**Hand-over after the customer visit: small tracked load carrier**

The customer runs supply teams that carry water, batteries and ammunition over the last stretch on foot. They want a remote-driven tracked vehicle that takes the load and looks ahead, with a pan-and-tilt camera and a second camera on a folding mast. They will take 12 a year.

- **Load:** 100 kg on a flat bed, footprint 450 × 450 mm, centre up to 150 mm above the bed, lashed down.
- **Going:** at least 4.5 km/h laden, for 1.5 h. It climbs 14° steadily and 30° for short spells, and turns on the spot on grass. Ground pressure is at most 12 kPa laden, and clearance at least 90 mm.
- **Size, mast folded:** at most 1,300 long, 1,100 wide and 1,150 mm high. Empty mass at most 210 kg.
- **Stopping:** one stop on the vehicle and one at the operator. Either must halt it and hold it laden on 30°.
- **Recovery:** two pulling points at the front for shackles with 12 mm pins. Either takes a steady 3,100 N, up to 30° off the line.
- **Seeing:** day and thermal pictures, 150° to each side and from 25° down to 70° up. The mast camera looks out from at least 1.1 m.
- **Their own kit on board:** a field radio with a face 118 × 56 mm and a satellite receiver 76 × 50 × 38 mm, both on 12 V. Their chargers are 48 V.
- **Surroundings:** rain, mud, hosing down, air up to 45 °C in the shade.

We have the usual workshop of a special-vehicle builder: welding, machining, sheet work, printers and an electronics bench. Regular suppliers do castings, forgings, mouldings, gears, extrusions, springs, rubber, cutting and coating.

## Design

**What the slope, the turf and the winch ask**

The pieces add up to about 185 kg empty, so 285 kg or 2,795 N laden, with rolling resistance at a tenth of the weight. The sprocket's pitch radius is 12 × 72 / 2π = 137.5 mm.

- 14° steadily: 2,795 × (0.242 + 0.097) = 948 N, or 65 N m per sprocket.
- 30° briefly: 2,795 × (0.5 + 0.087) = 1,641 N, or 113 N m.
- Turning on grass at a friction of 0.7: (0.7 × 2,795 × 0.772 / 4 / 0.754 + 140) × 0.1375 = 88 N m.
- Holding on 30°: 1,398 N, or 96 N m per side.
- Dragging it up 30° with its tracks locked: 2,795 × (0.5 + 0.7 × 0.87) = 3,100 N, which is just the 3,100 N asked.

**Decisions**

1. **Track width comes from the ground pressure.** The flat run from first road wheel to idler is 772 mm. Two tracks 200 wide give 2,795 / (2 × 772 × 200) = 9.1 kPa. Tracks 150 wide would save about 8 kg but give 2,717 / (2 × 772 × 150) = 11.7 kPa, which leaves almost nothing in hand below 12.

2. **A closed hull stands between the tracks, with the load on its lid.** It is 510 wide, in 4 mm 5052. Hull and lid have about 2 m² of sheet: 21 kg in this alloy, 47 kg in 3 mm steel. One folded sheet makes nose, chin, floor and tail. Two ribs stiffen the lid under the load. Straps run from the deck's rear rail to slots in a tail guard.

3. **The motors lie fore and aft.** Each motor with brake and encoder is 243 long. Two in line across the hull take 486 of its 502 mm and leave no room for gearing. Right-angle 30:1 reducers solve this. An 800 W, 3,000 rpm motor gives 2.55 × 30 × 0.92 = 70 N m, and the reducer allows 130. The 4 N m motor brake holds 120 N m at the sprocket. An arm 150 long takes the reducer's torque to a bulkhead: 130 / 0.15 = 870 N.

4. **The sprocket is overhung, so its bearings stand far apart.** One flange bearing sits inside the hull wall and one on a drum outside it, 102 mm apart. The sprocket runs 52 mm beyond the outer one. With the idler fully recoiled each strand pulls 1,500 N, and peak torque in reverse adds 945 N to one. At 66° between the strands this makes 3.4 kN. The C45 shaft sees 3,400 × 52 / 2,650 = 67 MPa in bending at the outer bearing. Two ribs behind the drum stiffen the wall.

5. **The road wheels have no springs.** At walking pace I accept the jolts and save the arms and pivots. Steel box beams 80 × 40 × 3 carry fixed axles and bolt to two crossmembers. Each wheel is a pair of discs that straddles the track's guide lugs. The first wheels stand almost under the sprockets. With them 100 mm further back, the empty vehicle would tip over its nose at 33°, and on a 30° descent braking at 0.866 × tan 33° − 0.5 = 0.062 g would be enough. The price is 9 N m more for turning on grass. Their axles take up to 4.2 kN in a hard stop: 4,200 × 112 / 2,155 = 218 MPa at the beam, but 4,200 × 66 / 785 = 353 at the shoulder of the 20 mm journal, against 345 for the steel. That is a miss: before release the journals and bearings must grow, or the steel be stronger.

6. **The idler gives way to stones.** It slides 59 mm for tensioning. A caged spring holds 1,960 N, just above the 2 × 945 = 1,890 N of peak drive pull, so normal driving doesn't move it; at peak torque the margin is thin, so the spring's load tolerance has to be settled before release. A stone pushes it back 16 mm, at 3,000 N.

7. **The deck is a bolted frame of slotted profile.** At 12 a year the customer's radios will change, and slot nuts let them move. A welded frame would need new holes each time. The deck stands 60 mm above the lid and lifts off with it.

8. **Pan and tilt share one design of worm stage.** The stepper gives 0.3 × 60 × 0.38 = 6.8 N m, and I rate the stage at 5; the camera asks about 2. At rest the lead angle of 3.8° holds without a brake, below a friction angle near 6°; creep under jolts is to be tested. A ring slips at 8 N m before a shove breaks a tooth. A slip ring carries the wires, so pan range costs no cable loop.

9. **A linear actuator lifts the mast.** If the whole 5 kg budget sat at the head, 300 mm out, it would ask 15 N m. The pan stage's 5 N m fails there. A 1,000 N actuator on a 63 mm lever gives 32 N m at its worst angle and locks itself. A small gearmotor and a 2:1 belt turn the head.

10. **The battery stands at the tail.** It is 48 V and 30 Ah, and balances the drives in the nose. A 24 V converter ahead of the contactor keeps the picture alive after a stop. Both stops work through a safety relay: deck drives cut at once, the tracks ramp down, and brakes close after 0.5 s.

11. **Cables cross few walls.** One sealed plug under the deck joins hull and deck. The deck's cables enter the radio box through glands. The mast cable runs inside the boom, between two stub pivot pins.

**How the pieces are made at 12 a year**

Nothing carries the wait for a mould or casting die.

- **Hull sheets, lid, trays, light brackets:** laser cut, and folded where needed. Hull parts are welded before coating, and the drum's bearing seat is bored after welding.
- **Beams, rails, boom:** sawn from stock sections, then drilled or milled.
- **Shafts, axles, wheel and sprocket hubs, spring seats:** turned. Wheel bearing seats are bored after the discs are welded on.
- **Camera, pan-tilt and mast housings:** milled from 6061, with corner radii that suit the cutters.
- **Radio box and slip-ring cover:** nylon powder printing, because bosses and rims then need no tooling.
- **Worm wheels:** turned and hobbed in bronze.
- **Gaskets:** cut from closed-cell EPDM.
- **Bought:** tracks, motors, reducers, bearings, seals, battery, controller, actuator, cameras, radios, lamps.

**Order of assembly and service**

1. Weld, bore and coat the hull; fit lugs, shackles and lamps.
2. Bolt on crossmembers, beams and tensioners, then the wheels.
3. Fit seals, bearings, geared motors, shafts and sprockets; lever the tracks on with the idlers run forward.
4. Fit controller, electronics tray, tail switches, battery and harness.
5. Build and wire the deck on the bench, and bolt it to the lid.
6. Connect the lid cable and close the lid with twelve M6 screws.

With its four screws out, a sprocket runs free for towing.

**Check against the brief**

- Load bed: met in size; 520 mm behind the deck, 502 wide, for 450 × 450. The two ribs alone carry 100 kg at 981 × 466 / 8 / 1,200 = 48 MPa, against 80 for the welded alloy; jolts and the straps' pull have still to be worked out.
- Speed: met; 100 rpm × 0.864 m = 5.2 km/h, for 4.5.
- 1.5 h: to be tested. 1,440 Wh lasts 1.7 h if a run draws half of the full 1,700 W.
- 14° steadily: not shown. 65 of 70 N m leaves 7%, on a guessed rolling resistance and reducer efficiency; both have to be measured. The heat in the closed hull at 45 °C is to be tested. 30° and turns on grass: met only as short overloads, 113 and 88 of 130 N m, which the motors' thermistors limit.
- Staying upright on 30°: met by estimate, standing and in a full stop at a grip of 0.7. A sliding stop needs 0.7 of the centre of mass's height as track beyond it. Empty and nose down, that is 0.7 × 320 = 224 mm, and there are 305. Laden and backing down, the worst case, it is 0.7 × 440 = 308 mm, and there are 335. There it tips at about 37°, and on ground that grips better than 0.76 a full stop can tip it. The stopping torque must be limited and the load lashed against the deck's rail; then this is to be tested.
- Ground pressure: met as an average, 9.1 of 12 kPa. Clearance: met, 100 mm under the beams, for 90.
- Size: met; 1,147 × 954 × 1,005 mm, within 1,300 × 1,100 × 1,150, and about 1,206 long with a shackle pulled forward.
- Mass: met. The pieces add up to about 185 kg, of 210.
- Stops: holding is met, 120 against 96 N m. Halting laden on a 30° descent is to be tested, since the tracks may still be moving when the brakes close; their sliding torque has to be worked out first. The operator's button isn't in the model yet, only the modem's stop contacts.
- Recovery: to be proved by a pull. It is a steady rating, not for snatching or lifting.
- Camera range: met in movement, ±175° and −30° to +80° for ±150° and −25° to +70°, but missed in part as a view, because the mast's stand blocks some of it to the right. Question to the customer: is it enough to turn the vehicle on the spot to see past it? Fully up, the camera clears the radio box and the mast's front post by only about 3 mm; the tilt must end at the 70° asked, which widens the gap.
- Mast camera: met, 1,250 mm, for 1,100. Day and thermal pictures: met, with a camera for each on the pan-tilt.
- Customer's radio and receiver: met, on the front rail with fused 12 V outlets. 48 V charging: met, by a socket in the tail.
- Rain, mud and hosing: to be tested; joints are gasketed or set in sealant, and the hull, the pan gearbox and the mast head are vented.
- 45 °C: to be tested. By itself the modem's lid could reach 70 °C and burn a hand, so an aluminium plate, 110 wide and 3 thick, leads its heat down the radio box's left side into the deck plate. It passes about 0.5 W per degree, on top of the 0.3 that the lid sheds. The modem's 8 W should then leave the lid near 55 °C, and warmer as the deck warms up; this has to be measured. The mast driver could near 140 of its 150 °C if run without pause; a fold lasts 10 s.
- Hull wall at the drum's weld: an estimated 39 MPa at full recoil, and under 60 with peak torque added, against 80 for the welded alloy. To be tested.

**A view that the mast's stand blocks**

If turning the vehicle isn't enough for the customer, the camera must rise or the stand must move. Where to has to be worked out, and the model below has neither. The question holds up its release until the customer has answered it.

design.py (build123d, millimetres) builds the pieces and their assembly, and ends with product, the parts list, where each made piece names the folder of its shop programs. Its other words: bodies: what moves as one, the first standing still; joins: how the copies of a body hold; joints: a tree, each at 0 in the pose drawn; stops: copies that meet at the end of a range; loops: pins that close a linkage; couples: gears, screws, belts and cables; rolls: how it runs on the floor; springs: their two ends; order: each copy with the way it comes from, and how far; show: about six seconds of the product at work; along: threaded on before the wire is fixed; carries: the load of its use; yearly: how many are made in a year; spec: the ratings, loads, sizes and flows of such a product; drives: what moves each axis; tools: tool points with their payload; harnesses: wires and cables with their ends, holds and runs, cut to length. Part 1 of 6:

FILE: design.py
"""Tracked unmanned ground vehicle with a pan-tilt camera and a folding mast. x: to its left, y: rearward from the nose, z: up from the ground."""

import math
from contextlib import contextmanager

from build123d import *


LEFT, RIGHT, REAR, FRONT, UP, DOWN = (1, 0, 0), (-1, 0, 0), (0, 1, 0), (0, -1, 0), (0, 0, 1), (0, 0, -1)
BOTH = (1, -1)
ON_BASE = (Align.CENTER, Align.CENTER, Align.MIN)


def grid(a, b, centre=(0, 0)):
    return [(centre[0] + i * a / 2, centre[1] + j * b / 2) for i, j in ((1, 1), (-1, 1), (-1, -1), (1, -1))]


def polar(radius, angle, centre=(0, 0)):
    return centre[0] + radius * math.cos(math.radians(angle)), centre[1] + radius * math.sin(math.radians(angle))


def bolt_circle(diameter, count, start=0, centre=(0, 0)):
    return [polar(diameter / 2, start + k * 360 / count, centre) for k in range(count)]


# ---- ISO metric threads and standard parts
PITCH = {3: 0.5, 4: 0.7, 5: 0.8, 6: 1, 8: 1.25, 10: 1.5, 12: 1.75, 16: 2}
CLEAR = {3: 3.4, 4: 4.5, 5: 5.5, 6: 6.6, 8: 9, 10: 11, 12: 13.5}
CAP_HEAD = {3: (5.5, 2.5), 4: (7, 3), 5: (8.5, 4), 6: (10, 5), 8: (13, 6), 10: (16, 8), 12: (18, 10)}  # ISO 4762: head, key
BUTTON_HEAD = {3: (5.7, 2), 4: (7.6, 2.5), 5: (9.5, 3), 6: (10.5, 4), 8: (14, 5)}  # ISO 7380: head, key
HEXAGON = {6: (10, 4), 8: (13, 5.3), 10: (16, 6.4), 12: (18, 7.5), 16: (24, 10)}  # ISO 4017: across flats, head height
LOCKNUT = {6: (5.2, 7), 10: (8.4, 11.4), 16: (14.8, 19.6)}  # ISO 7040: hexagon, whole height
BEARINGS = {"6204": (20, 47, 14), "6802": (15, 24, 5), "6801": (12, 21, 5)}
BEARING_SEATS = {"6204": (46.98, 14), "6802": (23.99, 5), "6801": (20.99, 5)}  # press fits for the outer rings
CLINCH = {4: (5.4, 7.9, 2), 6: (8.7, 11, 4)}  # self-clinching nuts: hole, body, height
WASHERS = {"Washer M10": (10.5, 20, 2), "Washer M16": (17, 30, 3), "Wedge washer M10": (10.7, 16.6, 2), "Bonded seal M3": (3.6, 7.5, 1), "Bonded seal M4": (4.5, 7, 1), "Bonded seal M5": (5.7, 9, 1),
           "Bonded seal M6": (6.7, 11, 1), "Bonded seal M8": (8.7, 14, 1), "Bonded seal M12": (12.7, 18, 1.5)}  # a bonded seal is drawn as its steel ring, without the rubber bead in it
LEAD_IN, SLIP = 0.5, 0.01  # a shaft that is pushed through a hub or a bearing has SLIP off its radius
EDGE_BREAK = 0.3  # milled on the cut edges of the large plates and not drawn; smaller pieces are tumbled
KEY_W, KEY_H, KEY_SUNK, KEY_PROUD = 8, 7, 4, 3.3  # DIN 6885: key, keyway in the shaft and in the hub
GLAND_THREAD, GLAND_H = 7, 14
PANEL_GASKET_W, PANEL_GASKET_T, PANEL_GASKET_SEAT = 2, 1.5, 1.2  # under every fitting in a wall, squeezed by a fifth
COVER_FOAM_T, COVER_FOAM_SEAT, COVER_LIP = 2, 1.4, 1  # a cover seats on the lip round its gasket, which it squeezes by 30%

# ---- Hull
HULL_W, HULL_L, HULL_T, HULL_BEND = 510, 1050, 4, 5
FLOOR_Z, LID_Z, LID_T = 180, 510, 4
FOAM_T, FOAM_GAP = 6, 4  # lid gasket and battery pad, free and squeezed
CHIN = 125
TAIL_SLOPE = 60
FLANGE_W = 36
RIM_Z = LID_Z - LID_T - FOAM_GAP
INNER_X, INNER_Z = HULL_W / 2 - HULL_T, FLOOR_Z + HULL_T
LID_INSET, LID_SCREW_INSET = 4, 22
LID_SCREW_X = HULL_W / 2 - LID_SCREW_INSET
LID_SCREW_YS = [LID_SCREW_INSET + k * (HULL_L - 2 * LID_SCREW_INSET) / 4 for k in range(5)]
END_SCREWS = [(x, y) for y in (LID_SCREW_YS[0], LID_SCREW_YS[-1]) for x in (-LID_SCREW_X, 0, LID_SCREW_X)]
SIDE_SCREWS = [(s * LID_SCREW_X, y) for s in BOTH for y in LID_SCREW_YS[1:-1]]
CLINCH_HOLE, LID_SPACER_D = CLINCH[6][0], 12
LID_RIB, LID_RIB_YS = (430, 30), (690, 870)  # under the load
LAMP_X, LAMP_Z, LAMP_D, LAMP_LENS, LAMP_STEM = 167, 413, 27, 18, 20
LUG_X, LUG_Z, LUG_T, LUG_H, LUG_REACH, LUG_SCREWS = 204, 362, 20, 50, 24, 30
BACKING, BACKING_T, BACKING_R = 80, 8, 12
LUG_SEAL = (15, 1.5)  # for an O-ring 10 x 2
SHACKLE_PIN, SHACKLE_BAR, SHACKLE_JAW, SHACKLE_L, SHACKLE_EYE = 12, 11, 26, 84, 25
SHACKLE_LEAN = math.degrees(math.asin((LUG_REACH - SHACKLE_BAR / 2) / (SHACKLE_L - SHACKLE_BAR / 2)))
TAIL_Z = 430  # height of the fittings in the tail plate
STOP_X, ISOLATOR_X, CHARGE_X, VENT_X = 0, 150, 75, -190
GUARD_W, GUARD_DEPTH, GUARD_ZS, GUARD_HOOK, STRAP_SLOT, STRAP_SLOT_XS = 450, 48, (385, 465), 18, (56, 14), (-110, 110)  # a strap passes beside the stop button and the isolator's key
STOP_L, SOCKET_L, ISOLATOR_L, ISOLATOR_STUDS = 40, 18, 36, 32
PANEL_THREAD, PANEL_HOLE, VENT_THREAD = 22, 22.3, 12  # IEC 60947-5 panel hole
LID_SOCKET, PLUG_THREAD, PLUG_L = (-50, 427), 17, 52  # under the deck, where no load reaches it

# ---- Tracks and running gear
TRACK_X, TRACK_W, TRACK_PITCH, TRACK_LINKS = 377, 200, 72, 36
TRACK_T, CORD_DEPTH, CARCASS_T, TREAD_BASE, GROOVE_W = 40, 8, 22, 29, 30
TREAD_WAVE = [(0, 7), (0.25, 8), (0.5, 0), (0.75, -7), (1, -4)]  # across a row: how far the block runs ahead
WINDOW_L, WINDOW_W = 34, 20
GUIDE_X, GUIDE_H = 21, 22
SPROCKET_Y, SPROCKET_Z, SPROCKET_TEETH, SPROCKET_T = 152, 392, 12, 12
SPROCKET_R = round(SPROCKET_TEETH * TRACK_PITCH / math.tau, 1) - CORD_DEPTH
TOOTH_H, TOOTH_ROOT, TOOTH_TIP = 20, 31, 15
ROAD_D, ROAD_YS, IDLER_D, IDLER_Y = 180, (140, 395, 650), 230, 912  # the first wheels keep it from tipping over its nose in a full stop
ROAD_Z, IDLER_Z = TRACK_T + ROAD_D / 2, TRACK_T + IDLER_D / 2
TRACK_PATH = [(SPROCKET_Y, SPROCKET_Z, SPROCKET_R), (ROAD_YS[0], ROAD_Z, ROAD_D / 2), (IDLER_Y, IDLER_Z, IDLER_D / 2)]
WHEEL_GAP, RIM_W, RIM_T, WEB_T, WHEEL_HOLES = 70, 30, 4, 6, 6
HUB_L, HUB_D, HUB_SEAT, HUB_BORE, BEARING_SUNK = 130, 60, 56, 42, 9
BEARING_OUT = HUB_L / 2 - BEARING_SUNK
BEARING_IN = BEARING_OUT - BEARINGS["6204"][2]
WHEEL_SEAL, COLLAR_L = (28, 47, 7), 10  # a double-lip seal at each end of a hub, on a stainless collar, with grease behind it
AXLE_SHOULDER = BEARING_OUT + COLLAR_L
AXLE_D, AXLE_THREAD, AXLE_END = 28, 16, AXLE_SHOULDER + 25
SPACER_D, SPACER_WALL = 28, 3.5
BEAM_X, BEAM_W, BEAM_H, BEAM_WALL, BEAM_R, BEAM_YS = 245, 40, 80, 3, 6, (92, 1030)
DRAIN_D, DRAIN_YS = 10, (685, 860)
BEAM_Z = FLOOR_Z - BEAM_H / 2
CROSS_YS, CROSS_W, CROSS_H, CROSS_WALL, CROSS_SCREWS, CROSS_BOLT_X = (205, 548), 50, 45, 4.5, 24, 165
CROSS_L, CROSS_Z = 2 * BEAM_X - BEAM_W, FLOOR_Z - CROSS_H / 2
CROSS_DRAIN_X = 135  # a drain at each end of the pocket
SLIDE_RANGE, SLIDER_SEAT, SLIDE_SLOT = (-44, 15), 24, AXLE_D + 1
SLIDER_YS, SLIDER_BOSS_YS, SLIDER_W, SLIDER_WEB, SLIDER_H, SLIDER_HUMP = (-165, 90), (-62, 44), 31, 22, 58, 6  # from the idler's axle
SHOE_L, SHOE_LEG, SHOE_PLAY, SHOE_SEAM, SHOE_SUNK = 40, 12, 0.3, (10, 1.5), 4  # acetal, 215 apart: the track's pull, 132 beside them, would lock them only at a friction of 0.8
SHOE_W, SHOE_CROWN = BEAM_W - 2 * BEAM_WALL - SHOE_PLAY, (BEAM_H - 2 * BEAM_WALL - SHOE_PLAY - SLIDER_H) / 2
SHOE_YS = (SLIDER_YS[0] + SHOE_L / 2, SLIDER_YS[1] - SHOE_L / 2)
SPRING_X, SPRING_D, SPRING_WIRE, SPRING_COILS, SPRING_FREE, SPRING_L = 287, 42, 7.5, 12, 171, 141  # caged at 1960 N, against 1890 N from the peak pull
SEAT_T, SEAT_SPIGOT, AXLE_SPOT_FACE, RECOIL = 6, 20, 1.5, 16  # cup and seat butt after the recoil, at 3000 N
SPRING_Y = IDLER_Y - AXLE_D / 2 - SEAT_T - SPRING_L
CUP_FLANGE, CUP_BORE, CUP_L, CAGE_SCREW = 4, 18, SPRING_L - SEAT_SPIGOT - RECOIL, (8, 25)  # the ISO 7379 screw ties the cup to the axle's seat
CUP_FLOOR = SPRING_L - SEAT_SPIGOT - CAGE_SCREW[1]
RUNNER, RUNNER_T, RUNNER_THREAD = 40, 8, 18  # the seat that runs on the screw
TENSION_LUG_Y, TENSION_LUG_T, TENSION_SCREW_L, TENSION_HEAD = 674, 12, 81, (18, 8)
PILOT_D, PILOT_L, PILOT_THREAD = 10, 19, 8
SLEEVE_D, SLEEVE_BORE, SLEEVE_L = 20, 13, BEAM_W - BEAM_WALL + 2

# ---- Track drives
DRUM_D, DRUM_WALL, DRUM_L, DRUM_PLATE_T = 180, 4, 45, 15
CARRIER_D, CARRIER_T, CARRIER_LIP, DRIVE_SEAL = 130, 18, 2, (30, 47, 7)
UCF_D, UCF_PCD, UCF_FLANGE, UCF_PILOT, UCF_PILOT_L, UCF_H = 125, 100, 8, 80, 8, 32.2  # piloted flange unit UCFC206
UCF_MIDDLE, UCF_SEAT, UCF_RING_W, UCF_RIM, UCF_RING_L = 10, 62, 19, 39.7, 38.1
UCF_BOLTS = bolt_circle(UCF_PCD, 4, 45)
OUTER_UNIT_X, INNER_UNIT_X = HULL_W / 2 + DRUM_L + DRUM_PLATE_T, INNER_X - CARRIER_T
REDUCER_X, REDUCER_W, REDUCER_CENTRES, REDUCER_PCD, REDUCER_FACE, REDUCER_RATIO = 144, 92, 50, 85, 88, 30  # size 50 hypoid reducer
MOTOR_D, MOTOR_L, MOTOR_FLANGE, MOTOR_SPIGOT, MOTOR_PCD, MOTOR_SHAFT = 110, 187, 120, 80, 100, 19  # IEC 80 B14
BRAKE_D, BRAKE_L, ENCODER_L = 87, 36, 20
REDUCER_INNER_X = REDUCER_X - REDUCER_W / 2
ARM_T, ARM_L, ARM_RS, ARM_BUSH = 8, 150, (54, 22), (10, 22, 16)  # the reducer hangs on the shaft, and this arm takes its torque through a rubber bush
ARM_X, ARM_EYE = REDUCER_INNER_X - ARM_T / 2, (SPROCKET_Y, SPROCKET_Z - ARM_L)
BULKHEAD_T, BULKHEAD_L, BULKHEAD_TOP = 8, 215, 330
BULKHEAD_X = ARM_X - ARM_BUSH[2] / 2
WALL_RIB_DEPTH, WALL_RIB_SPAN = FLANGE_W - HULL_T, 160  # behind the drum's rim, they lead the track's overhung pull into the lid flange and the wrap
WALL_RIB_YS = (SPROCKET_Y - WALL_RIB_SPAN / 2, SPROCKET_Y + WALL_RIB_SPAN / 2)
WALL_RIB_FOOT = FLOOR_Z + CHIN + HULL_T * math.sqrt(2) - WALL_RIB_YS[0]
SHAFT_D, SHAFT_SEAT, SHAFT_SHOULDER, SHAFT_END, INNER_KEY, OUTER_KEY = 30, 25, 350, 394, 63, 36
SPROCKET_HUB_D, SPROCKET_BORE, SPROCKET_PCD = 90, 40, 68
OUTER_KEY_X = SHAFT_END - 3 - OUTER_KEY / 2
END_WASHER = (11, 46, 4)  # with its four screws out, the sprocket runs free behind this washer for towing

# ---- Electrics in the hull
BATTERY, BATTERY_Y, TRAY_T, STRAP_W, STRAP_T = (330, 180, 170), 885, 2, 60, 2
BATTERY_TOP = INNER_Z + TRAY_T + BATTERY[2]
BATTERY_BOLTS = grid(BATTERY[0] + 40, 36, (0, BATTERY_Y))
BATTERY_PLUS, BATTERY_MINUS, BATTERY_RETURN, BATTERY_CHARGE = (110, 62), (-76, -62), (-140, -62), (40, 62)
CONTROLLER, CONTROLLER_Y = (140, 200, 40), 370
CONTROLLER_BOLTS = grid(120, 180)
PHASE_STUDS = {s: [(s * 55, y) for y in (-40, -15, 10)] for s in BOTH}
SUPPLY_STUDS = {s: (s * 40, 80) for s in BOTH}
FEEDBACK_SOCKETS = {s: (s * 35, 45) for s in BOTH}
COMMAND_SOCKET = (0, 60)
SHELF, SHELF_Y, SHELF_T, MOUNT_D = (420, 200), 660, 3, 20
SHELF_Z = INNER_Z + MOUNT_D + SHELF_T
SHELF_MOUNTS = grid(SHELF[0] - 26, SHELF[1] - 46, (0, SHELF_Y))
SHELF_UNITS = {"Converter": (-140, 0, 88), "Contactor": (105, -45, 60), "Fuse block": (150, 35, 84), "Safety relay": (-5, 72, 92), "Charge diode": (80, 76, 46)}  # place, and the span of the feet
FOOT_T, CONVERTER, CONTACTOR_H, FUSE_H, SAFETY_RELAY, DIODE = 4, (74, 100, 32), 58, 20, (80, 45, 30), (34, 25, 15)
CONTACTOR_STUDS, FUSE_STUDS, DIODE_STUDS = [(0, 13), (0, -13)], [(0, 28), (22, -28), (0, -28), (-22, -28)], [(-9, 0), (9, 0)]
STUD_PAD = 4
BOARD_T, BOARD_POST = 1.6, 8
VEHICLE_BOARD, VEHICLE_BOARD_AT, BOARD_INSET = (120, 90), (0, SHELF_Y - 20), 4.5

# ---- Deck frame
RAIL_W, RAIL_H, RAIL_CORE, RAIL_THREAD = 30, 40, 6.75, 22
SLOT = [(4.1, 0), (4.1, 2.1), (8.3, 2.1), (8.3, 4.8), (4, 9)]  # slot 8 of the 30 series: half width, depth
SLOT_LIP = SLOT[1][1]
FRAME_X, FRAME_YS = 202, (45, 510)
STANDOFF_D, STANDOFF_H, STANDOFF_STUD = 30, 60, 12
FRAME_Z = LID_Z + STANDOFF_H + RAIL_H / 2
FRAME_TOP = FRAME_Z + RAIL_H / 2
CORNERS = [(-FRAME_X, FRAME_YS[0]), (FRAME_X, FRAME_YS[0]), (FRAME_X, FRAME_YS[1]), (-FRAME_X, FRAME_YS[1])]
POST_YS, POST_H = (213, 473), 220
POST_BOLT_ZS, POST_BOLT_SEAT = [y - sum(FRAME_YS) / 2 for y in POST_YS], (14, SLOT[-1][1])
CROSS_RAIL_L, SIDE_RAIL_L, STAND_RAIL_L = 2 * FRAME_X - RAIL_W, FRAME_YS[1] - FRAME_YS[0] - RAIL_W, POST_YS[1] - POST_YS[0] - RAIL_W
STAND_Z = FRAME_TOP + POST_H + RAIL_H / 2
CONNECTOR_BORE, CONNECTOR_FLOOR, CAP_D = 15, 3.5, 25
GUSSET, GUSSET_W, GUSSET_T, GUSSET_HOLE = 36, 28, 4, 20
DECK_T, DECK_YS, DECK_TAB = 5, (170, 520), (280, 415)
DECK_Z = FRAME_TOP + DECK_T
DECK_SCREWS = [(-FRAME_X, 295), (-FRAME_X, 400), (FRAME_X, 190), (-120, FRAME_YS[1]), (120, FRAME_YS[1])]
DECK_HOLES, DECK_HOLE_D = [(168, 285), (-10, 395)], 24  # cable ways
DECK_WINDOW = ((-150, -32), (408, 485))  # over the lid's plug
BAR_L, BAR_H, BAR_DEPTH, BAR_Y, BAR_Z, BAR_LEDS, LED_PITCH = 192, 42, 50, 30, 544, 6, 29
BAR_BRACKET_T, BAR_BRACKET_W, BAR_BRACKET_FOOT, BAR_SCREW_Y = 2, 22, 18, 18
RECEIVER, RECEIVER_X = (76, 50, 38), -118
FIELD_RADIO, FIELD_RADIO_X, FIELD_RADIO_Y = (118, 75, 56), 91, 25

# ---- Radio box
RADIO, RADIO_AT, RADIO_WALL, RADIO_LID_H, RADIO_LID_ROUND = (145, 125, 77), (113, 395), 3, 18, 2  # tilted fully up, the camera pans over the lid
RADIO_LID_LAND, RADIO_LID_R = 12, 9  # the corners of the lid's pocket
RADIO_SCREWS = grid(RADIO[0] - 14, RADIO[1] - 14)
RADIO_FEET = grid(80, 60)
HEAT_PLATE, HEAT_FOOT = (110, 3, RADIO[2] + RADIO_LID_H - RADIO_LID_ROUND), 26  # width, thickness, height
HEAT_LID_SCREWS = [(s * 35, RADIO[2] + 8) for s in BOTH]
HEAT_DECK_SCREWS = [(FRAME_X - RADIO_AT[0], s * 35) for s in BOTH]  # over the slot of the left rail
RADIO_GLAND_Z = 53
RADIO_GLANDS = {"field radio": ((-33, -RADIO[1] / 2), FRONT), "light": ((33, -RADIO[1] / 2), FRONT), "receiver": ((-30, RADIO[1] / 2), REAR), "actuator": ((20, RADIO[1] / 2), REAR),
                "head": ((-RADIO[0] / 2, -32), RIGHT), "turret": ((-RADIO[0] / 2, 0), RIGHT), "supply": ((-RADIO[0] / 2, 32), RIGHT)}
THIN_CABLE, THICK_CABLE, CAMERA_CABLE = 5.5, 8.1, 3.7
WHIP_AT, STUB_AT, WHIP_L, STUB_L = (28, -10), (48, 38), 166, 24
DECK_BOARD = (130, 94)
MODEM_XS, MODEM_YS, MODEM_H = (0, 58), (-30, 48), 14

# ---- Worm stage of pan and tilt: z along the shaft from its plate
WORM_MODULE, WHEEL_TEETH, WORM_PD, WORM_CENTRES, WORM_Z, WORM_BACKLASH = 0.8, 60, 12, 30.1, 28, 0.08
LEAD_ANGLE = math.degrees(math.asin(WORM_MODULE / WORM_PD))
WORM_LEAD = math.pi * WORM_PD * math.tan(math.radians(LEAD_ANGLE))
WHEEL_R = WHEEL_TEETH * WORM_LEAD / math.tau
WORM_TIP, WORM_ROOT = WORM_PD / 2 + WORM_MODULE, WORM_PD / 2 - 1.25 * WORM_MODULE
WORM_GAP = WORM_LEAD / 2 - 2.5 * WORM_MODULE * math.tan(math.radians(20))  # width of the thread's root
WORM_THREAD, WORM_HUB, WORM_SCREW, WORM_TAIL = (-7, 7), (-20.8, -11.5), -16, 12
WORM_CHAMFER = 2  # at 45 degrees to under the root, so that the thread runs out blunt at both ends
WORM_NECK = WORM_TIP - WORM_CHAMFER
THRUST_D, THRUST_H, THRUST_WASHER_T, WORM_SHIM, TAIL_BUSH_D = 12, 4, 1.1, 0.2, 8  # a ball thrust bearing at each end takes the worm's 330 N; the shim is chosen for its end play
WHEEL_FACE, WHEEL_HUB_D = 8, 26
LIMITER_D, LIMITER_L = 16.5, 12  # a tolerance ring drives the shaft; it slips at 8 N m, before a shove on the camera breaks a tooth, and the encoder keeps the angle
STAGE_SHAFT, STAGE_SHOULDER, STAGE_FLAT, STAGE_DEPTH = 15, 17, 7, 51
WHEEL_END = WORM_Z + WHEEL_FACE / 2
STEPPER, STEPPER_L, STEPPER_BOLTS, STEPPER_PILOT, STEPPER_Y = 42.3, 40, 31, 22, -27  # NEMA 17
BRACKET_FOOT, BRACKET_WALL, BRACKET_SUNK, BRACKET_SCREWS = 6, 3, 5, [(-44, -14), (-32, 4)]
CODE_RING_D, CODE_RING_H, CODE_SCREW_Z, READER_SCREWS = 34, 14, 10.5, [(30, s * 11) for s in BOTH]
STAGE_PLATE_T, STAGE_BOSS_D, STAGE_BOSS_H, STAGE_LIP = 8, 36, 4, 21
TILT_SEAL, PAN_SEAL = (15, 24, 5), (17, 26, 5)  # the mast's head tilts in the same seal

# ---- Pan-tilt unit
PAN_Y, TILT_Z, TILT_POSE = 238, 712, 12
PAN_PLATE_XS, PAN_PLATE_YS = (-74, 60), (-79, 33)
PAN_ROOM_XS, PAN_ROOM_YS, PAN_WALL, PAN_FLOOR = (-56, 42), (-72, 26), 7, 11
PAN_CUP_XS = (PAN_ROOM_XS[0] - 3, PAN_ROOM_XS[1] + 3)
PAN_CUP_SCREWS = [(x, y) for x in (-40, 26) for y in (PAN_ROOM_YS[0] - PAN_WALL / 2, PAN_ROOM_YS[1] + PAN_WALL / 2)]
PAN_PLATE_SCREWS = [(x, y) for x in (PAN_PLATE_XS[0] + 6, PAN_PLATE_XS[1] - 6) for y in (-68, 22)]
PAN_CABLE_HOLE, PAN_CABLE_D, PAN_BORE, SLIP_RING_SCREWS = (20, -50), 12, 8, bolt_circle(35, 3, 90)
PAN_SHAFT_TOP, PAN_SCREW_Z = -30, -22
SLIP_RING_L, RING_COVER_H, RING_COVER_WALL, RING_COVER_FLANGE, RING_GLAND_X, RING_VENT_X = 26, 32, 3, 4, -20, 6
CLIP_GROOVE_W, PAN_GROOVE, HEAD_GROOVE = 1.1, 14.3, 11.5  # DIN 471
DRUM_HALF = 52.5
TILT_SHAPE = [(0, 28, 38), (0, 0, 38), (-8, -47, 16), (60.5, -48.5, 14.5), (60.5, -15.5, 14.5)]
TILT_ROOM = [(0, 28, 31), (0, 0, 31), (-7.5, -44.5, 10.5), (60.5, -44.5, 10.5), (60.5, -15.5, 10.5)]
TILT_COVER_SCREWS = [(-34.5, 0), (0, 62.5), (-4, -59), (56, -59)]
TILT_COVER_ROUND, TILT_COVER_NOTCH = 3, (8.5, 4)
TILT_FLOOR, TILT_FLOOR_T = -63, 8
NECK_W, NECK_YS, NECK_EAVES, NECK_APEX = 78, (-40, 38), -32, 7
NECK_FOOT = DECK_Z + STAGE_PLATE_T + STAGE_BOSS_H + 2 - TILT_Z
NECK_SCREWS = grid(56, 28, (0, 14))
YOKE_X, YOKE_T, YOKE_BEND, YOKE_TOP, YOKE_YS, YOKE_R = 71.5, 4, 5, 80, (-58, 12), 26
YOKE_HUB_D, YOKE_HUB_T, YOKE_HUB_SCREWS = 36, 6, grid(18, 18)
TANG, TANG_CORNER, TANG_PLAY = 11, 1.6, 0.12  # a square that slides into its hub; the shaft's end screw then clamps the yoke
TILT_BORE, TILT_WIRE_X, YOKE_HOLE_D, YOKE_SLOT, TILT_END_PLAY = 7, 22, 10, 5, 0.8  # the slot passes the camera's cable as the yoke goes on
CAMERA_W, CAMERA_H, CAMERA_YS, CAMERA_FRONT_T, CAMERA_SIDE_T, CAMERA_FLOOR_T, COVER_T = 190, 80, (-73, 9), 7, 3, 7, 3
CAMERA_Z = YOKE_TOP + CAMERA_H / 2
CAMERA_BOLTS = [(-4, -46), (54, -46), (-40, 0)]
CAMERA_GLAND = (-83, -12)
BEZEL, BEZEL_X, GLASS_T, GLASS_LAP = (166, 62), -5, 2, 2
GLASS_SUNK = 0.4  # the bonded windows stay clear of the bezel
BEZEL_SCREWS = [(x, s * 24) for x in (-80, -40, 30, 70) for s in BOTH]
WINDOW, WINDOW_X, PORT_D, PORT_X = (102, 36), -24, 27, 53
BACK_SCREWS = [(x, s * (CAMERA_H - CAMERA_FLOOR_T) / 2) for x in (-70, 70) for s in BOTH]
SLED_TOP, SLED_T, SLED_YS, SLED_SCREWS, SLED_PLAY = 28, 2, (-58, 4), [(-40, 16), (-4, 16)], 0.3
SLED_HALF = CAMERA_W / 2 - CAMERA_SIDE_T - SLED_PLAY
MODULE_XS, MODULE_SCREW_YS = {"Illuminator": -56, "Zoom camera": -2, "Thermal core": PORT_X}, (-46, -30)

# ---- Mast
PIVOT, BOOM_L, BOOM_D, BOOM_WALL, BOOM_DROOP = (472, 950), 300, 40, 2, 7
CHEEK_T, CHEEK_GAP = 4, 42
MAST_X = -FRAME_X - RAIL_W / 2 - CHEEK_T - CHEEK_GAP / 2
CHEEK = [(165, 840, 4), (368, 840, 10), (368, 735, 4), (492, 735, 6), (492, 966, 14), (292, 926, 4), (288, 895, 4), (165, 884, 4)]
CHEEK_SPACERS, CHEEK_SCREWS = [(405, 790), (383, 749)], [(345, STAND_Z), (440, STAND_Z), (POST_YS[1], 760)]
PIN_D, PIN_L, BUSH = 16, 14, (18, 12, 24, 1)  # bush: outside, length, flange, its thickness
ROOT_W, ROOT_YS, ROOT_ZS, LEVER, LEVER_R, FORK_W = 39.6, (-20, 22), (-22, 24), (40.5, -48.5), 10, 20.4  # the fold takes 94 of the stroke, and the end switches are set to it on the bench
SPIGOT_D, SPIGOT_L, SPIGOT_BORE, ROOT_BORE = BOOM_D - 2 * BOOM_WALL - 0.2, 24, 24, 8.5
ACTUATOR_PIN, ACTUATOR_SHUT, ACTUATOR_STROKE, ACTUATOR_OFFSET, EYE_W = (213, 878), 210, 100, 54, 20
EYE_PIN_D, ROD_SCREW_X = 10, (FORK_W + ROOT_W) / 4
NOSE_R, NOSE_L, NOSE_HALF, NOSE_BOSS, NOSE_COVER_T, BARREL_R, NOSE_RIM = 23, 110, 23, 8, 4, 22, 9
NOSE_FLOOR, NOSE_LEDGE = -19, 1
NOSE_SCREWS = [(y, s * 19.7) for y in (22, 98) for s in BOTH]
BOOM_YS = (NOSE_L - BOOM_L, ROOT_YS[0])
BOOM_SCREW_YS = [BOOM_YS[0] + 7, BOOM_YS[0] + 17, BOOM_YS[1] - 17, BOOM_YS[1] - 7]
BELT_PITCH, BELT_TEETH, BELT_CENTRES, BELT_XS, BELT_BACK = 3, (36, 18), 88.1, (4.3, 13.3), 1.2  # 3MGT belt, 258 long and 9 wide
BELT_SET_HOLE = 4.2  # the gearmotor slides on its screws to tension the belt
PULLEY_RS = [teeth * BELT_PITCH / math.tau - 0.38 for teeth in BELT_TEETH]
PULLEY_XS, PULLEY_FLANGE_T, PULLEY_FLANGE_H = (BELT_XS[0] - 0.2, BELT_XS[1] + 0.2), 0.8, 1.8
PULLEY_END = PULLEY_XS[1] + PULLEY_FLANGE_T
MOTOR_PULLEY_END, PULLEY_SCREW_X, GEARMOTOR_FLAT, NECK_TIE = 19.5, 17, 2.5, (16.5, 72, 16.5)
HEAD_BEARING_X = TILT_SEAL[2] - NOSE_HALF - NOSE_BOSS
HEAD_SWING, STOP_PIN, STOP_PIN_FIT, STOP_R, STOP_GROOVE = 95, (4, 12), 3.98, 17, (5, 4.5)  # the head finds its zero against an end of this groove
GEARMOTOR_SCREWS = grid(33, 18, (BELT_CENTRES - 9, 0))
HEAD_X, HEAD_W, HEAD_DEPTH, HEAD_ZS, HEAD_POSE, HEAD_WALL, HEAD_END = -39, 75, 70, (-54, 86), 15, 3, 7
HEAD_FLANGE, HEAD_FLANGE_T, HEAD_SCREWS, HEAD_SHAFT, HEAD_BORE, HEAD_FLAT = 50, 5, grid(37, 37), 12, 6.5, 5.2
HEAD_COVER_SCREWS = [(s * 26, z) for s in BOTH for z in (HEAD_ZS[0] + HEAD_END / 2, HEAD_ZS[1] - HEAD_END / 2)]
HOOD, HOOD_X, HOOD_BORE, HOOD_GLASS = (60, 58, 26), -34, 34, 40
HOOD_SCREWS = [(HOOD_X + s * 20, s * 20) for s in BOTH]
HEAD_CAMERA_SCREW_Z, HEAD_LAMP_SCREWS, MICROPHONE = -34, [(s * 18, -38) for s in BOTH], (-32, -15)
HEAD_VENT, HEAD_EYE = (-20, -2), (-24, 17)

# ---- Sockets of the small units
STEPPER_SOCKET, READER_SOCKET, MODULE_SOCKET_Z = (STEPPER / 2, 0, 8 - STEPPER_L), (31, 0, 8), -8
MODEM_SOCKETS = {"modem": ((16, 0, -MODEM_H), 12), "video": ((16, 14, -MODEM_H), 6)}
GEARMOTOR_SOCKET, HEAD_CAMERA_SOCKET = (NOSE_FLOOR + 22, 64, 0), (HOOD_X - 8, 0, 15)


# ---- Sketches and features that many pieces share
def frame(origin, z=UP, x=None):
    """A place whose z axis points along z."""
    return Location(Plane(origin, x or (REAR if abs(Vector(z).X) > 0.9 else LEFT), z))


def outline(points, plane=Plane.XY, radius=0):
    """A polygon; a third number on a corner is its own radius."""
    with BuildSketch(plane) as sketch:
        with BuildLine():
            Polyline(*[p[:2] for p in points], close=True)
        make_face()
        for p in points:
            if r := p[2] if len(p) > 2 else radius:
                fillet(sketch.vertices().sort_by_distance((p[0], p[1], 0))[0], r)
    return sketch.sketch


def wrap_angles(circles):
    """Where a band that runs anticlockwise round the circles (u, v, radius) meets and leaves each."""
    leaves = [math.degrees(math.atan2(b[1] - a[1], b[0] - a[0]) - math.acos((a[2] - b[2]) / math.dist(a[:2], b[:2]))) for a, b in zip(circles, circles[1:] + circles[:1])]
    return [(leaves[k - 1], leaves[k - 1] + (leaves[k] - leaves[k - 1]) % 360) for k in range(len(circles))]


def wrapped(circles, plane=Plane.XY, grow=0):
    """The face inside that band."""
    arcs = [[polar(c[2] + grow, t, c) for t in (a, (a + b) / 2, b)] for c, (a, b) in zip(circles, wrap_angles(circles))]
    with BuildSketch(plane) as sketch:
        with BuildLine():
            for k, arc in enumerate(arcs):
                Line(arcs[k - 1][2], arc[0])
                ThreePointArc(*arc)
        make_face()
    return sketch.sketch


def across(x):
    return Plane.YZ.offset(x)


def facing(y):
    return Plane.XZ.offset(-y)


def level(z):
    return Plane.XY.offset(z)


def turn(profile):
    """Revolves (radius, z) corners about z."""
    revolve(outline(profile, Plane.XZ), Axis.Z)


def block(xs, ys, zs, radius=0, along=Axis.Z, mode=Mode.ADD):
    """A box between limits, its edges along one axis rounded."""
    plane, us, vs, ws, way = (across, ys, zs, xs, LEFT) if along == Axis.X else (facing, xs, zs, ys, REAR) if along == Axis.Y else (level, xs, ys, zs, UP)
    corners = [(us[0], vs[0]), (us[1], vs[0]), (us[1], vs[1]), (us[0], vs[1])]
    extrude(outline(corners, plane(ws[0]), radius), ws[1] - ws[0], dir=way, mode=mode)


def pocket(xs, ys, zs, radius=0, along=Axis.Z):
    block(xs, ys, zs, radius, along, Mode.SUBTRACT)


def span(size, centre=0):
    return centre - size / 2, centre + size / 2


def boss(points, way, diameter, height, mode=Mode.ADD):
    with Locations(*[frame(p, way) for p in points]):
        Cylinder(diameter / 2, height, align=ON_BASE, mode=mode)


def drill(points, way, diameter, depth):
    boss(points, way, diameter, depth, Mode.SUBTRACT)


def seat(points, way, diameter, depth):
    """A fitting bore with its lead-in."""
    drill(points, way, diameter, depth)
    with Locations(*[frame(p, way) for p in points]):
        Cone(diameter / 2 + LEAD_IN, diameter / 2, LEAD_IN, align=ON_BASE, mode=Mode.SUBTRACT)


def tap(points, way, size, depth, blind=True):
    """A tapped hole; a blind one is drilled three pitches deeper."""
    drill(points, way, size, depth)
    if blind:
        drill(points, way, size - PITCH[size], depth + 3 * PITCH[size])


def gasket_seat(points, way, size):
    """The recess round a fitting's thread."""
    with BuildSketch(*[Plane(p, z_dir=way) for p in points]) as ring:
        Circle(size / 2 + PANEL_GASKET_W + 0.4)
        Circle(size / 2, mode=Mode.SUBTRACT)
    extrude(ring.sketch, PANEL_GASKET_SEAT, dir=way, mode=Mode.SUBTRACT)


def socket_mouth(spot, out, row, width, height=3):
    """The recess that takes a plug."""
    with Locations(frame(spot, out, row)):
        Box(width, height, 2 * height, mode=Mode.SUBTRACT)


def hexagon(flats, z0, z1, mode=Mode.ADD):
    extrude(outline(bolt_circle(flats / math.cos(math.pi / 6), 6), level(z0)), z1 - z0, dir=UP, mode=mode)


def folded(points, thickness, radius, plane):
    """The section of a bent sheet: one face runs along the points, and the metal lies to their left."""
    ways = [(Vector(b) - Vector(a)).normalized() for a, b in zip(points, points[1:])]
    near, far = [], []
    for p, a, b in zip(points, ways[:1] + ways, ways + ways[-1:]):
        q = Vector(p) + Vector(-a.Y - b.Y, a.X + b.X) * thickness / (1 + a.dot(b))
        bend = a.cross(b).Z
        radii = (0, 0) if abs(bend) < 1e-6 else (radius + thickness, radius) if bend > 0 else (radius, radius + thickness)
        near.append((*p, radii[0]))
        far.append((q.X, q.Y, radii[1]))
    return outline(near + far[::-1], plane)


# ---- Standard parts
def shank(size, length):
    tip = min(0.12 * size, 0.6)
    return [(0, -length), (size / 2 - tip, -length), (size / 2, tip - length), (size / 2, 0)]


def make_cap_screw(size, length):
    head, key = CAP_HEAD[size]
    with BuildPart() as screw:
        turn([*shank(size, length), (head / 2, 0), (head / 2, 0.9 * size), (0.45 * head, size), (0, size)])
        hexagon(key, 0.45 * size, size, Mode.SUBTRACT)
    return screw.part


def make_button_screw(size, length):
    head, key = BUTTON_HEAD[size]
    high = 0.55 * size
    with BuildPart() as screw:
        turn([*shank(size, length), (head / 2, 0), (head / 2, 0.15 * high), (0.42 * head, 0.6 * high, 0.3 * size), (0.22 * head, high), (0, high)])
        hexagon(key, 0.4 * high, high, Mode.SUBTRACT)
    return screw.part


def make_hexagon_bolt(size, length):
    with BuildPart() as bolt:
        turn([*shank(size, length), (0, 0)])
        hexagon(HEXAGON[size][0], 0, HEXAGON[size][1])
    return bolt.part


def make_set_screw(size, length):
    with BuildPart() as screw:
        turn([*shank(size, length), (0, 0)])
        hexagon(size / 2, -0.39 * length, 0, Mode.SUBTRACT)
    return screw.part


def make_shoulder_screw():
    """ISO 7379; the shoulder ends on z = 0."""
    r, length = CAGE_SCREW[0] / 2, CAGE_SCREW[1]
    with BuildPart() as screw:
        turn([*shank(6, 11)[:3], (3, -2.6), (2.3, -2.6), (2.3, 0), (r, 0), (r, length), (6.5, length), (6.5, length + 5), (6, length + 5.5), (0, length + 5.5)])
        hexagon(4, length + 2.2, length + 5.5, Mode.SUBTRACT)
    return screw.part


def make_tapping_screw(size, length):
    with BuildPart() as screw:
        turn([*shank(size, length), (0.96 * size, 0), (0.96 * size, 0.75 * size, 0.5 * size), (0, 0.75 * size)])
        pocket(span(size), span(0.6), (0.3 * size, size))
        pocket(span(0.6), span(size), (0.3 * size, size))
    return screw.part


def make_nut(size, flats, height):
    with BuildPart() as nut:
        hexagon(flats, 0, height)
        drill([(0, 0, 0)], UP, size, height)
    return nut.part


def make_locknut(size):
    flats, (body, whole) = HEXAGON[size][0], LOCKNUT[size]
    with BuildPart() as nut:
        hexagon(flats, 0, body)
        turn([(0, body), (0.47 * flats, body), (0.4 * flats, whole), (0, whole)])
        drill([(0, 0, 0)], UP, size, whole)
    return nut.part


def make_clinch_nut(size):
    hole, body, height = CLINCH[size]
    with BuildPart() as nut:
        turn([(size / 2, -0.9), (hole / 2, -0.9), (hole / 2, 0), (body / 2, 0), (body / 2, height), (size / 2, height)])
    return nut.part


def make_o_ring(bore, cord):
    with BuildPart() as ring:
        Torus((bore + cord) / 2, cord / 2)
    return ring.part


def make_panel_gasket(size):
    return make_ring(size, size + 2 * PANEL_GASKET_W, PANEL_GASKET_T)


def make_ring(bore, outside, height):
    """Washers, sleeves and tubes."""
    with BuildPart() as ring:
        boss([(0, 0, 0)], UP, outside, height)
        drill([(0, 0, 0)], UP, bore, height)
    return ring.part


def make_cable_bush(hole, plate, bore):
    """Its rim lies on z = 0."""
    with BuildPart() as bush:
        turn([(bore / 2, -plate), (hole / 2 + 0.15, -plate), (hole / 2 + 0.15, 0), (hole / 2 + 1, 0), (hole / 2 + 1, 1), (bore / 2, 1, 0.8)])
    return bush.part


def make_grommet(hole, plate, bore):
    """Its groove takes a plate that lies under z = 0."""
    r = hole / 2
    with BuildPart() as grommet:
        turn([(bore / 2, -plate - 1.5), (r, -plate - 1.5), (r + 0.7, -plate), (r, -plate), (r, 0), (r + 2, 0), (r + 2, 1.5, 1), (bore / 2, 1.5, 1)])
    return grommet.part


def make_disc(diameter, height, edge=0.3):
    """Dowels and round windows."""
    with BuildPart() as disc:
        boss([(0, 0, 0)], UP, diameter, height)
        chamfer(disc.edges().filter_by(GeomType.CIRCLE), edge)
    return disc.part


def make_inner_ring(number):
    bore, outside, width = BEARINGS[number]
    return make_ring(bore, bore + 0.32 * (outside - bore), width)


def make_outer_ring(number):
    bore, outside, width = BEARINGS[number]
    inner, rim = (bore + 0.32 * (outside - bore)) / 2 + 0.05, (outside - 0.3 * (outside - bore)) / 2
    with BuildPart() as ring:
        turn([(inner, 0.3), (rim, 0.3), (rim, 0), (outside / 2, 0), (outside / 2, width), (rim, width), (rim, width - 0.3), (inner, width - 0.3)])
    return ring.part


def make_lip_seal(shaft, outside, width):
    r, rim = shaft / 2, outside / 2 + 0.1
    with BuildPart() as seal:
        turn([(r, 0), (rim, 0), (rim, width), (rim - 1.2, width), (rim - 1.2, 1.5), (r + 1.8, 1.5), (r + 1.8, width - 1), (r, width - 1), (r, width - 1.6), (r + 0.7, 1.5), (r, 0.6)])
    return seal.part


def make_circlip(groove, outside):
    """DIN 471, 1 thick."""
    with BuildPart() as clip:
        boss([(0, 0, 0)], UP, outside, 1)
        block((0, outside / 2 + 1.5), span(8), (0, 1), 1)
        drill([(0, 0, 0)], UP, groove, 1)
        pocket((0, outside), span(1.5), (0, 1))
        drill([(outside / 2 - 0.2, s * 2.3, 0) for s in BOTH], UP, 1.7, 1)
    return clip.part


def make_key(length):
    """DIN 6885 A, lying along z with its underside on x = 0."""
    with BuildPart() as key:
        with BuildSketch(Plane.YZ):
            SlotOverall(length, KEY_W, rotation=90)
        extrude(amount=KEY_H)
    return key.part


def make_gland(thread, cable, in_wall=False):
    """Cable gland, tightened on its cable; the thread points to -z."""
    r = thread / 2
    with BuildPart() as gland:
        turn([(0, -GLAND_THREAD), (r, -GLAND_THREAD), (r, 4), (r + 1.5, 4), (r + 1.5, GLAND_H, 3), (0, GLAND_H)])
        hexagon(thread + (6 if in_wall else 3), 0, 3)
        if in_wall:
            gasket_seat([(0, 0, 0)], UP, thread)
        drill([(0, 0, -GLAND_THREAD)], UP, cable, GLAND_THREAD + GLAND_H)
        drill([(0, 0, -GLAND_THREAD)], UP, thread - 3, GLAND_THREAD + 6)
    return gland.part


# ---- Hull
HULL_SECTION = [(0, RIM_Z), (0, FLOOR_Z + CHIN), (CHIN, FLOOR_Z), (HULL_L - TAIL_SLOPE, FLOOR_Z), (HULL_L, FLOOR_Z + TAIL_SLOPE), (HULL_L, RIM_Z)]


def make_hull_wrap():
    """Nose, chin, floor and tail, folded from one sheet."""
    with BuildPart() as wrap:
        extrude(folded([(FLANGE_W, RIM_Z), *HULL_SECTION, (HULL_L - FLANGE_W, RIM_Z)], HULL_T, HULL_BEND, Plane.YZ), INNER_X, both=True)
        drill([(x, y, RIM_Z) for x, y in END_SCREWS], DOWN, CLINCH_HOLE, HULL_T)
        drill([(s * LAMP_X, 0, LAMP_Z) for s in BOTH], REAR, 10.5, HULL_T)
        drill([(x, 0, z) for x, z in grid(2 * LUG_X, LUG_SCREWS, (0, LUG_Z))], REAR, CLEAR[10], HULL_T)
        drill([(s * CROSS_BOLT_X, y, FLOOR_Z) for s in BOTH for y in CROSS_YS], UP, CLEAR[12], HULL_T)
        drill([(x, y, FLOOR_Z) for x, y in BATTERY_BOLTS + SHELF_MOUNTS], UP, CLEAR[6], HULL_T)
        drill([(x, CONTROLLER_Y + y, FLOOR_Z) for x, y in CONTROLLER_BOLTS], UP, CLEAR[6], HULL_T)
        drill([(x, HULL_L, TAIL_Z) for x in (STOP_X, ISOLATOR_X, CHARGE_X)], FRONT, PANEL_HOLE, HULL_T)
        drill([(VENT_X, HULL_L, TAIL_Z)], FRONT, VENT_THREAD + 0.3, HULL_T)
    return wrap.part


def make_hull_side():
    with BuildPart() as side:
        extrude(outline(HULL_SECTION, Plane.YZ, HULL_BEND + HULL_T), HULL_T / 2, both=True)
        drill([(-HULL_T / 2, SPROCKET_Y, SPROCKET_Z)], LEFT, SHAFT_D + 10, HULL_T)
    return side.part


def make_lid_flange():
    with BuildPart() as flange:
        block((HULL_W / 2 - FLANGE_W, INNER_X), span(HULL_L - 2 * FLANGE_W), (-HULL_T, 0))
        drill([(LID_SCREW_X, y - HULL_L / 2, 0) for y in LID_SCREW_YS[1:-1]], DOWN, CLINCH_HOLE, HULL_T)
    return flange.part


def make_bulkhead():
    """Stiffens the chin and anchors the reducer's torque arm."""
    crease = CHIN + HULL_T * math.tan(math.radians(22.5))
    with BuildPart() as plate:
        corners = [(HULL_T, BULKHEAD_TOP), (HULL_T, FLOOR_Z + crease, 20), (crease, INNER_Z, 20), (BULKHEAD_L, INNER_Z), (ARM_EYE[0] + 20, ARM_EYE[1] + 20, 20)]
        extrude(outline(corners, Plane.YZ), BULKHEAD_T / 2, both=True)
        drill([(-BULKHEAD_T / 2, *ARM_EYE)], LEFT, CLEAR[10], BULKHEAD_T)
    return plate.part


def make_front_wall_rib():
    """Its foot is mitred to the chin."""
    half, top = HULL_T / 2, RIM_Z - HULL_T
    with BuildPart() as rib:
        extrude(outline([(-half, WALL_RIB_FOOT + half), (half, WALL_RIB_FOOT - half), (half, top), (-half, top)], Plane.YZ), WALL_RIB_DEPTH / 2, both=True)
    return rib.part


def make_rear_wall_rib():
    with BuildPart() as rib:
        block(span(WALL_RIB_DEPTH), span(HULL_T), (INNER_Z, RIM_Z - HULL_T))
    return rib.part


def make_tail_guard():
    """Stands out beyond the switches in the tail, and takes the hooks and straps that lash a load against the deck's rear rail."""
    half, (low, high) = GUARD_W / 2, GUARD_ZS
    with BuildPart() as guard:
        extrude(folded([(-half, high), (-half, low), (half, low), (half, high)], HULL_T, HULL_BEND, Plane.XZ), GUARD_DEPTH, dir=REAR)
        fillet(guard.edges().filter_by(Axis.X).group_by(Axis.Z)[-1].group_by(Axis.Y)[-1], 16)
        drill([(-half, GUARD_DEPTH / 2, TAIL_Z)], LEFT, GUARD_HOOK, GUARD_W)
        with BuildSketch(level(low)):
            with Locations(*[(x, GUARD_DEPTH / 2) for x in STRAP_SLOT_XS]):
                SlotOverall(*STRAP_SLOT)
        extrude(amount=HULL_T, mode=Mode.SUBTRACT)
    return guard.part


def make_drum():
    return make_ring(DRUM_D - 2 * DRUM_WALL, DRUM_D, DRUM_L)


def make_drum_plate(bore=UCF_PILOT):
    """Bored after welding, in line with the seal carrier's recess."""
    with BuildPart() as plate:
        boss([(0, 0, 0)], UP, DRUM_D - DRUM_WALL, DRUM_PLATE_T)
        drill([(0, 0, 0)], UP, bore, DRUM_PLATE_T)
        tap([(x, y, 0) for x, y in UCF_BOLTS], UP, 10, DRUM_PLATE_T, blind=False)
    return plate.part


CARRIER_STEP = CARRIER_T - UCF_PILOT_L - LEAD_IN
CARRIER_PROFILE = [(18, 0), (CARRIER_D / 2, 0), (CARRIER_D / 2, CARRIER_T - 1), (CARRIER_D / 2 - 1, CARRIER_T), (UCF_PILOT / 2 + LEAD_IN, CARRIER_T), (UCF_PILOT / 2, CARRIER_T - LEAD_IN), (UCF_PILOT / 2, CARRIER_STEP),
                   (DRIVE_SEAL[1] / 2 + 0.6, CARRIER_STEP), (DRIVE_SEAL[1] / 2, CARRIER_STEP - 1), (DRIVE_SEAL[1] / 2, CARRIER_LIP), (18, CARRIER_LIP)]


def make_seal_carrier():
    """The seal's seat and the recess for the UCFC206's pilot are bored in one chucking."""
    with BuildPart() as carrier:
        turn(CARRIER_PROFILE)
        tap([(x, y, 0) for x, y in UCF_BOLTS], UP, 10, CARRIER_T, blind=False)
    return carrier.part


def make_lid():
    with BuildPart() as lid:
        block(span(HULL_W - 2 * LID_INSET), (LID_INSET, HULL_L - LID_INSET), (-LID_T, 0), 6)
        drill([(x, y, 0) for x, y in END_SCREWS + SIDE_SCREWS], DOWN, 7, LID_T)
        drill([(x, y, 0) for x, y in CORNERS], DOWN, CLEAR[8], LID_T)
        drill([(*LID_SOCKET, 0)], DOWN, PANEL_HOLE, LID_T)
    return lid.part

def make_lid_rib():
    half, depth = LID_RIB[0] / 2, LID_RIB[1]
    with BuildPart() as rib:
        extrude(outline([(-half, 0), (-half, -10), (60 - half, -depth, 20), (half - 60, -depth, 20), (half, -10), (half, 0)], Plane.XZ), LID_T / 2, both=True)
    return rib.part


def make_lid_gasket():
    """Closed-cell EPDM; the lid is screwed down on spacers in its holes."""
    edge = HULL_T + HULL_BEND
    with BuildPart() as gasket:
        block(span(HULL_W - 2 * edge), (edge, HULL_L - edge), (0, FOAM_T), 4)
        pocket(span(HULL_W - 2 * FLANGE_W), (FLANGE_W, HULL_L - FLANGE_W), (0, FOAM_T), 4)
        drill([(x, y, 0) for x, y in END_SCREWS + SIDE_SCREWS], UP, LID_SPACER_D - 0.5, FOAM_T)
    return gasket.part


def make_tow_lug():
    with BuildPart() as lug:
        block(span(LUG_T), (-LUG_REACH, 0), span(LUG_H))
        with BuildSketch(Plane.YZ):
            with Locations((-LUG_REACH, 0)):
                Circle(LUG_H / 2)
                Rectangle(LUG_H, LUG_H, align=(Align.MAX, Align.CENTER), mode=Mode.INTERSECT)
        extrude(amount=LUG_T / 2, both=True)
        drill([(-LUG_T / 2, -LUG_REACH, 0)], LEFT, SHACKLE_PIN + 0.5, LUG_T)
        tap([(0, 0, s * LUG_SCREWS / 2) for s in BOTH], FRONT, 10, 21)
        drill([(0, 0, s * LUG_SCREWS / 2) for s in BOTH], FRONT, *LUG_SEAL)
    return lug.part


def make_backing_plate():
    """Spreads the pull of a tow lug."""
    with BuildPart() as plate:
        block(span(BACKING), (0, BACKING_T), span(BACKING), BACKING_R, Axis.Y)
        drill([(0, 0, s * LUG_SCREWS / 2) for s in BOTH], REAR, CLEAR[10], BACKING_T)
    return plate.part


def make_shackle_bow():
    """The pin lies along z, and the bow points along x."""
    half = (SHACKLE_JAW + SHACKLE_BAR) / 2
    crown = SHACKLE_L - SHACKLE_BAR / 2
    with BuildPart() as bow:
        with BuildLine(Plane.XZ) as path:
            Line((0, half), (crown - half, half))
            ThreePointArc((crown - half, half), (crown, 0), (crown - half, -half))
            Line((crown - half, -half), (0, -half))
        with BuildSketch(Plane((0, 0, half), z_dir=LEFT)):
            Circle(SHACKLE_BAR / 2)
        sweep(path=path.wire())
        for s in BOTH:
            turn([(0, s * (LUG_T / 2 + 0.5)), (SHACKLE_EYE / 2, s * (LUG_T / 2 + 0.5), 4), (SHACKLE_EYE / 2, s * 25, 4), (0, s * 25)])
        drill([(0, 0, 0)], DOWN, SHACKLE_PIN, 25)
        drill([(0, 0, 0)], UP, SHACKLE_PIN + 0.4, 25)
    return bow.part


def make_shackle_pin():
    with BuildPart() as pin:
        turn([(0, -27), (SHACKLE_PIN / 2, -27, 1.5), (SHACKLE_PIN / 2, 25), (10, 25), (10, 29, 1.5), (0, 29)])
        boss([(0, -3, 38)], REAR, 22, 6)
        drill([(0, -3, 39)], REAR, 6, 6)
    return pin.part


def make_nose_lamp():
    with BuildPart() as lamp:
        turn([(0, -LAMP_STEM), (5, -LAMP_STEM), (5, 0), (LAMP_D / 2, 0), (LAMP_D / 2, 7, 2), (LAMP_LENS / 2, 7), (LAMP_LENS / 2, 3), (0, 3)])
        gasket_seat([(0, 0, 0)], UP, 10)
    return lamp.part


def make_nose_lens():
    with BuildPart() as lens:
        turn([(0, 3), (LAMP_LENS / 2, 3), (LAMP_LENS / 2, 9, 2.5), (0, 9)])
    return lens.part


# ---- Running gear
def make_crossmember():
    with BuildPart() as bar:
        Box(CROSS_L, CROSS_W, CROSS_H)
        for s in BOTH:
            tap([(s * CROSS_L / 2, t * CROSS_SCREWS / 2, 0) for t in BOTH], (-s, 0, 0), 12, 30)
        tap([(s * CROSS_BOLT_X, 0, CROSS_H / 2) for s in BOTH], DOWN, 12, 27)
        pocket(span(2 * CROSS_BOLT_X - 40), span(CROSS_W - 2 * CROSS_WALL), (CROSS_WALL - CROSS_H / 2, CROSS_H / 2), 11)  # lightening, closed by the hull
        drill([(s * CROSS_DRAIN_X, 0, -CROSS_H / 2) for s in BOTH], UP, DRAIN_D, CROSS_WALL)
    return bar.part


def make_track_beam(side=1):
    """Box section; the bolts' sleeves enter through the outer wall."""
    outer = side * BEAM_W / 2
    with BuildPart() as beam:
        block(span(BEAM_W), BEAM_YS, span(BEAM_H), BEAM_R, Axis.Y)
        pocket(span(BEAM_W - 2 * BEAM_WALL), BEAM_YS, span(BEAM_H - 2 * BEAM_WALL), BEAM_R - BEAM_WALL, Axis.Y)
        drill([(outer, y, ROAD_Z - BEAM_Z) for y in ROAD_YS], (-side, 0, 0), AXLE_D + 0.25, BEAM_W)
        screws = [(0, y + t * CROSS_SCREWS / 2, CROSS_Z - BEAM_Z) for y in CROSS_YS for t in BOTH]
        drill(screws, (-side, 0, 0), SLEEVE_BORE, BEAM_W)
        drill(screws, (side, 0, 0), SLEEVE_D + 0.25, BEAM_W)
        with BuildSketch(Plane.YZ):
            with Locations((IDLER_Y + sum(SLIDE_RANGE) / 2, IDLER_Z - BEAM_Z)):
                SlotOverall(SLIDE_RANGE[1] - SLIDE_RANGE[0] + AXLE_D, SLIDE_SLOT)
        extrude(amount=outer, mode=Mode.SUBTRACT)
        drill([(0, y, -BEAM_H / 2) for y in DRAIN_YS], UP, DRAIN_D, BEAM_WALL)
    return beam.part


def make_left_beam():
    return make_track_beam(1)


def make_right_beam():
    return make_track_beam(-1)


def make_beam_plug():
    with BuildPart() as plug:
        block(span(BEAM_W), (-4, 0), span(BEAM_H - 1), BEAM_R, Axis.Y)
        block(span(BEAM_W - 2 * BEAM_WALL + 0.2), (0, 10), span(BEAM_H - 2 * BEAM_WALL + 0.2), BEAM_R - BEAM_WALL, Axis.Y)  # its springy ribs as one face
        pocket(span(BEAM_W - 10), (0, 10), span(BEAM_H - 10), 2, Axis.Y)
    return plug.part


JOURNAL = BEARINGS["6204"][0] / 2 - SLIP
NUT_FACE = AXLE_SHOULDER + WASHERS["Washer M16"][2]
AXLE_NOSE = [(AXLE_D / 2, -AXLE_SHOULDER - LEAD_IN), (AXLE_D / 2 - LEAD_IN, -AXLE_SHOULDER), (JOURNAL, -AXLE_SHOULDER), (JOURNAL, AXLE_SHOULDER - 2), (JOURNAL - 1, AXLE_SHOULDER - 1),
             (AXLE_THREAD / 2, AXLE_SHOULDER - 1), (AXLE_THREAD / 2, NUT_FACE - 1), (6.5, NUT_FACE - 1), (6.5, NUT_FACE + 3),
             (AXLE_THREAD / 2, NUT_FACE + 3), (AXLE_THREAD / 2, AXLE_END - 1.5), (AXLE_THREAD / 2 - 1.5, AXLE_END), (0, AXLE_END)]  # z from the track's middle
STUB_START, SLIDER_FACE = BEAM_X - BEAM_W / 2 - TRACK_X, BEAM_X + SLIDER_W / 2 - TRACK_X
STUB_PROFILE = [(0, STUB_START), (AXLE_D / 2 - 3, STUB_START), (AXLE_D / 2, STUB_START + 2), *AXLE_NOSE]  # bevelled for a flush weld in the beam's inner wall
IDLER_FIT, IDLER_START = (SLIDER_SEAT + 0.06) / 2, SLIDER_FACE - SLIDER_W + LEAD_IN  # pressed into the slider
IDLER_AXLE_PROFILE = [(0, IDLER_START), (IDLER_FIT - LEAD_IN, IDLER_START), (IDLER_FIT, IDLER_START + 1.5), (IDLER_FIT, SLIDER_FACE), (AXLE_D / 2, SLIDER_FACE), *AXLE_NOSE]


def make_stub_axle():
    with BuildPart() as axle:
        turn(STUB_PROFILE)
    return axle.part


def make_idler_axle():
    with BuildPart() as axle:
        turn(IDLER_AXLE_PROFILE)
        for diameter, depth in ((11, AXLE_SPOT_FACE), (CLEAR[6], AXLE_D)):
            drill([(AXLE_D / 2, 0, SPRING_X - TRACK_X)], RIGHT, diameter, depth)
    return axle.part
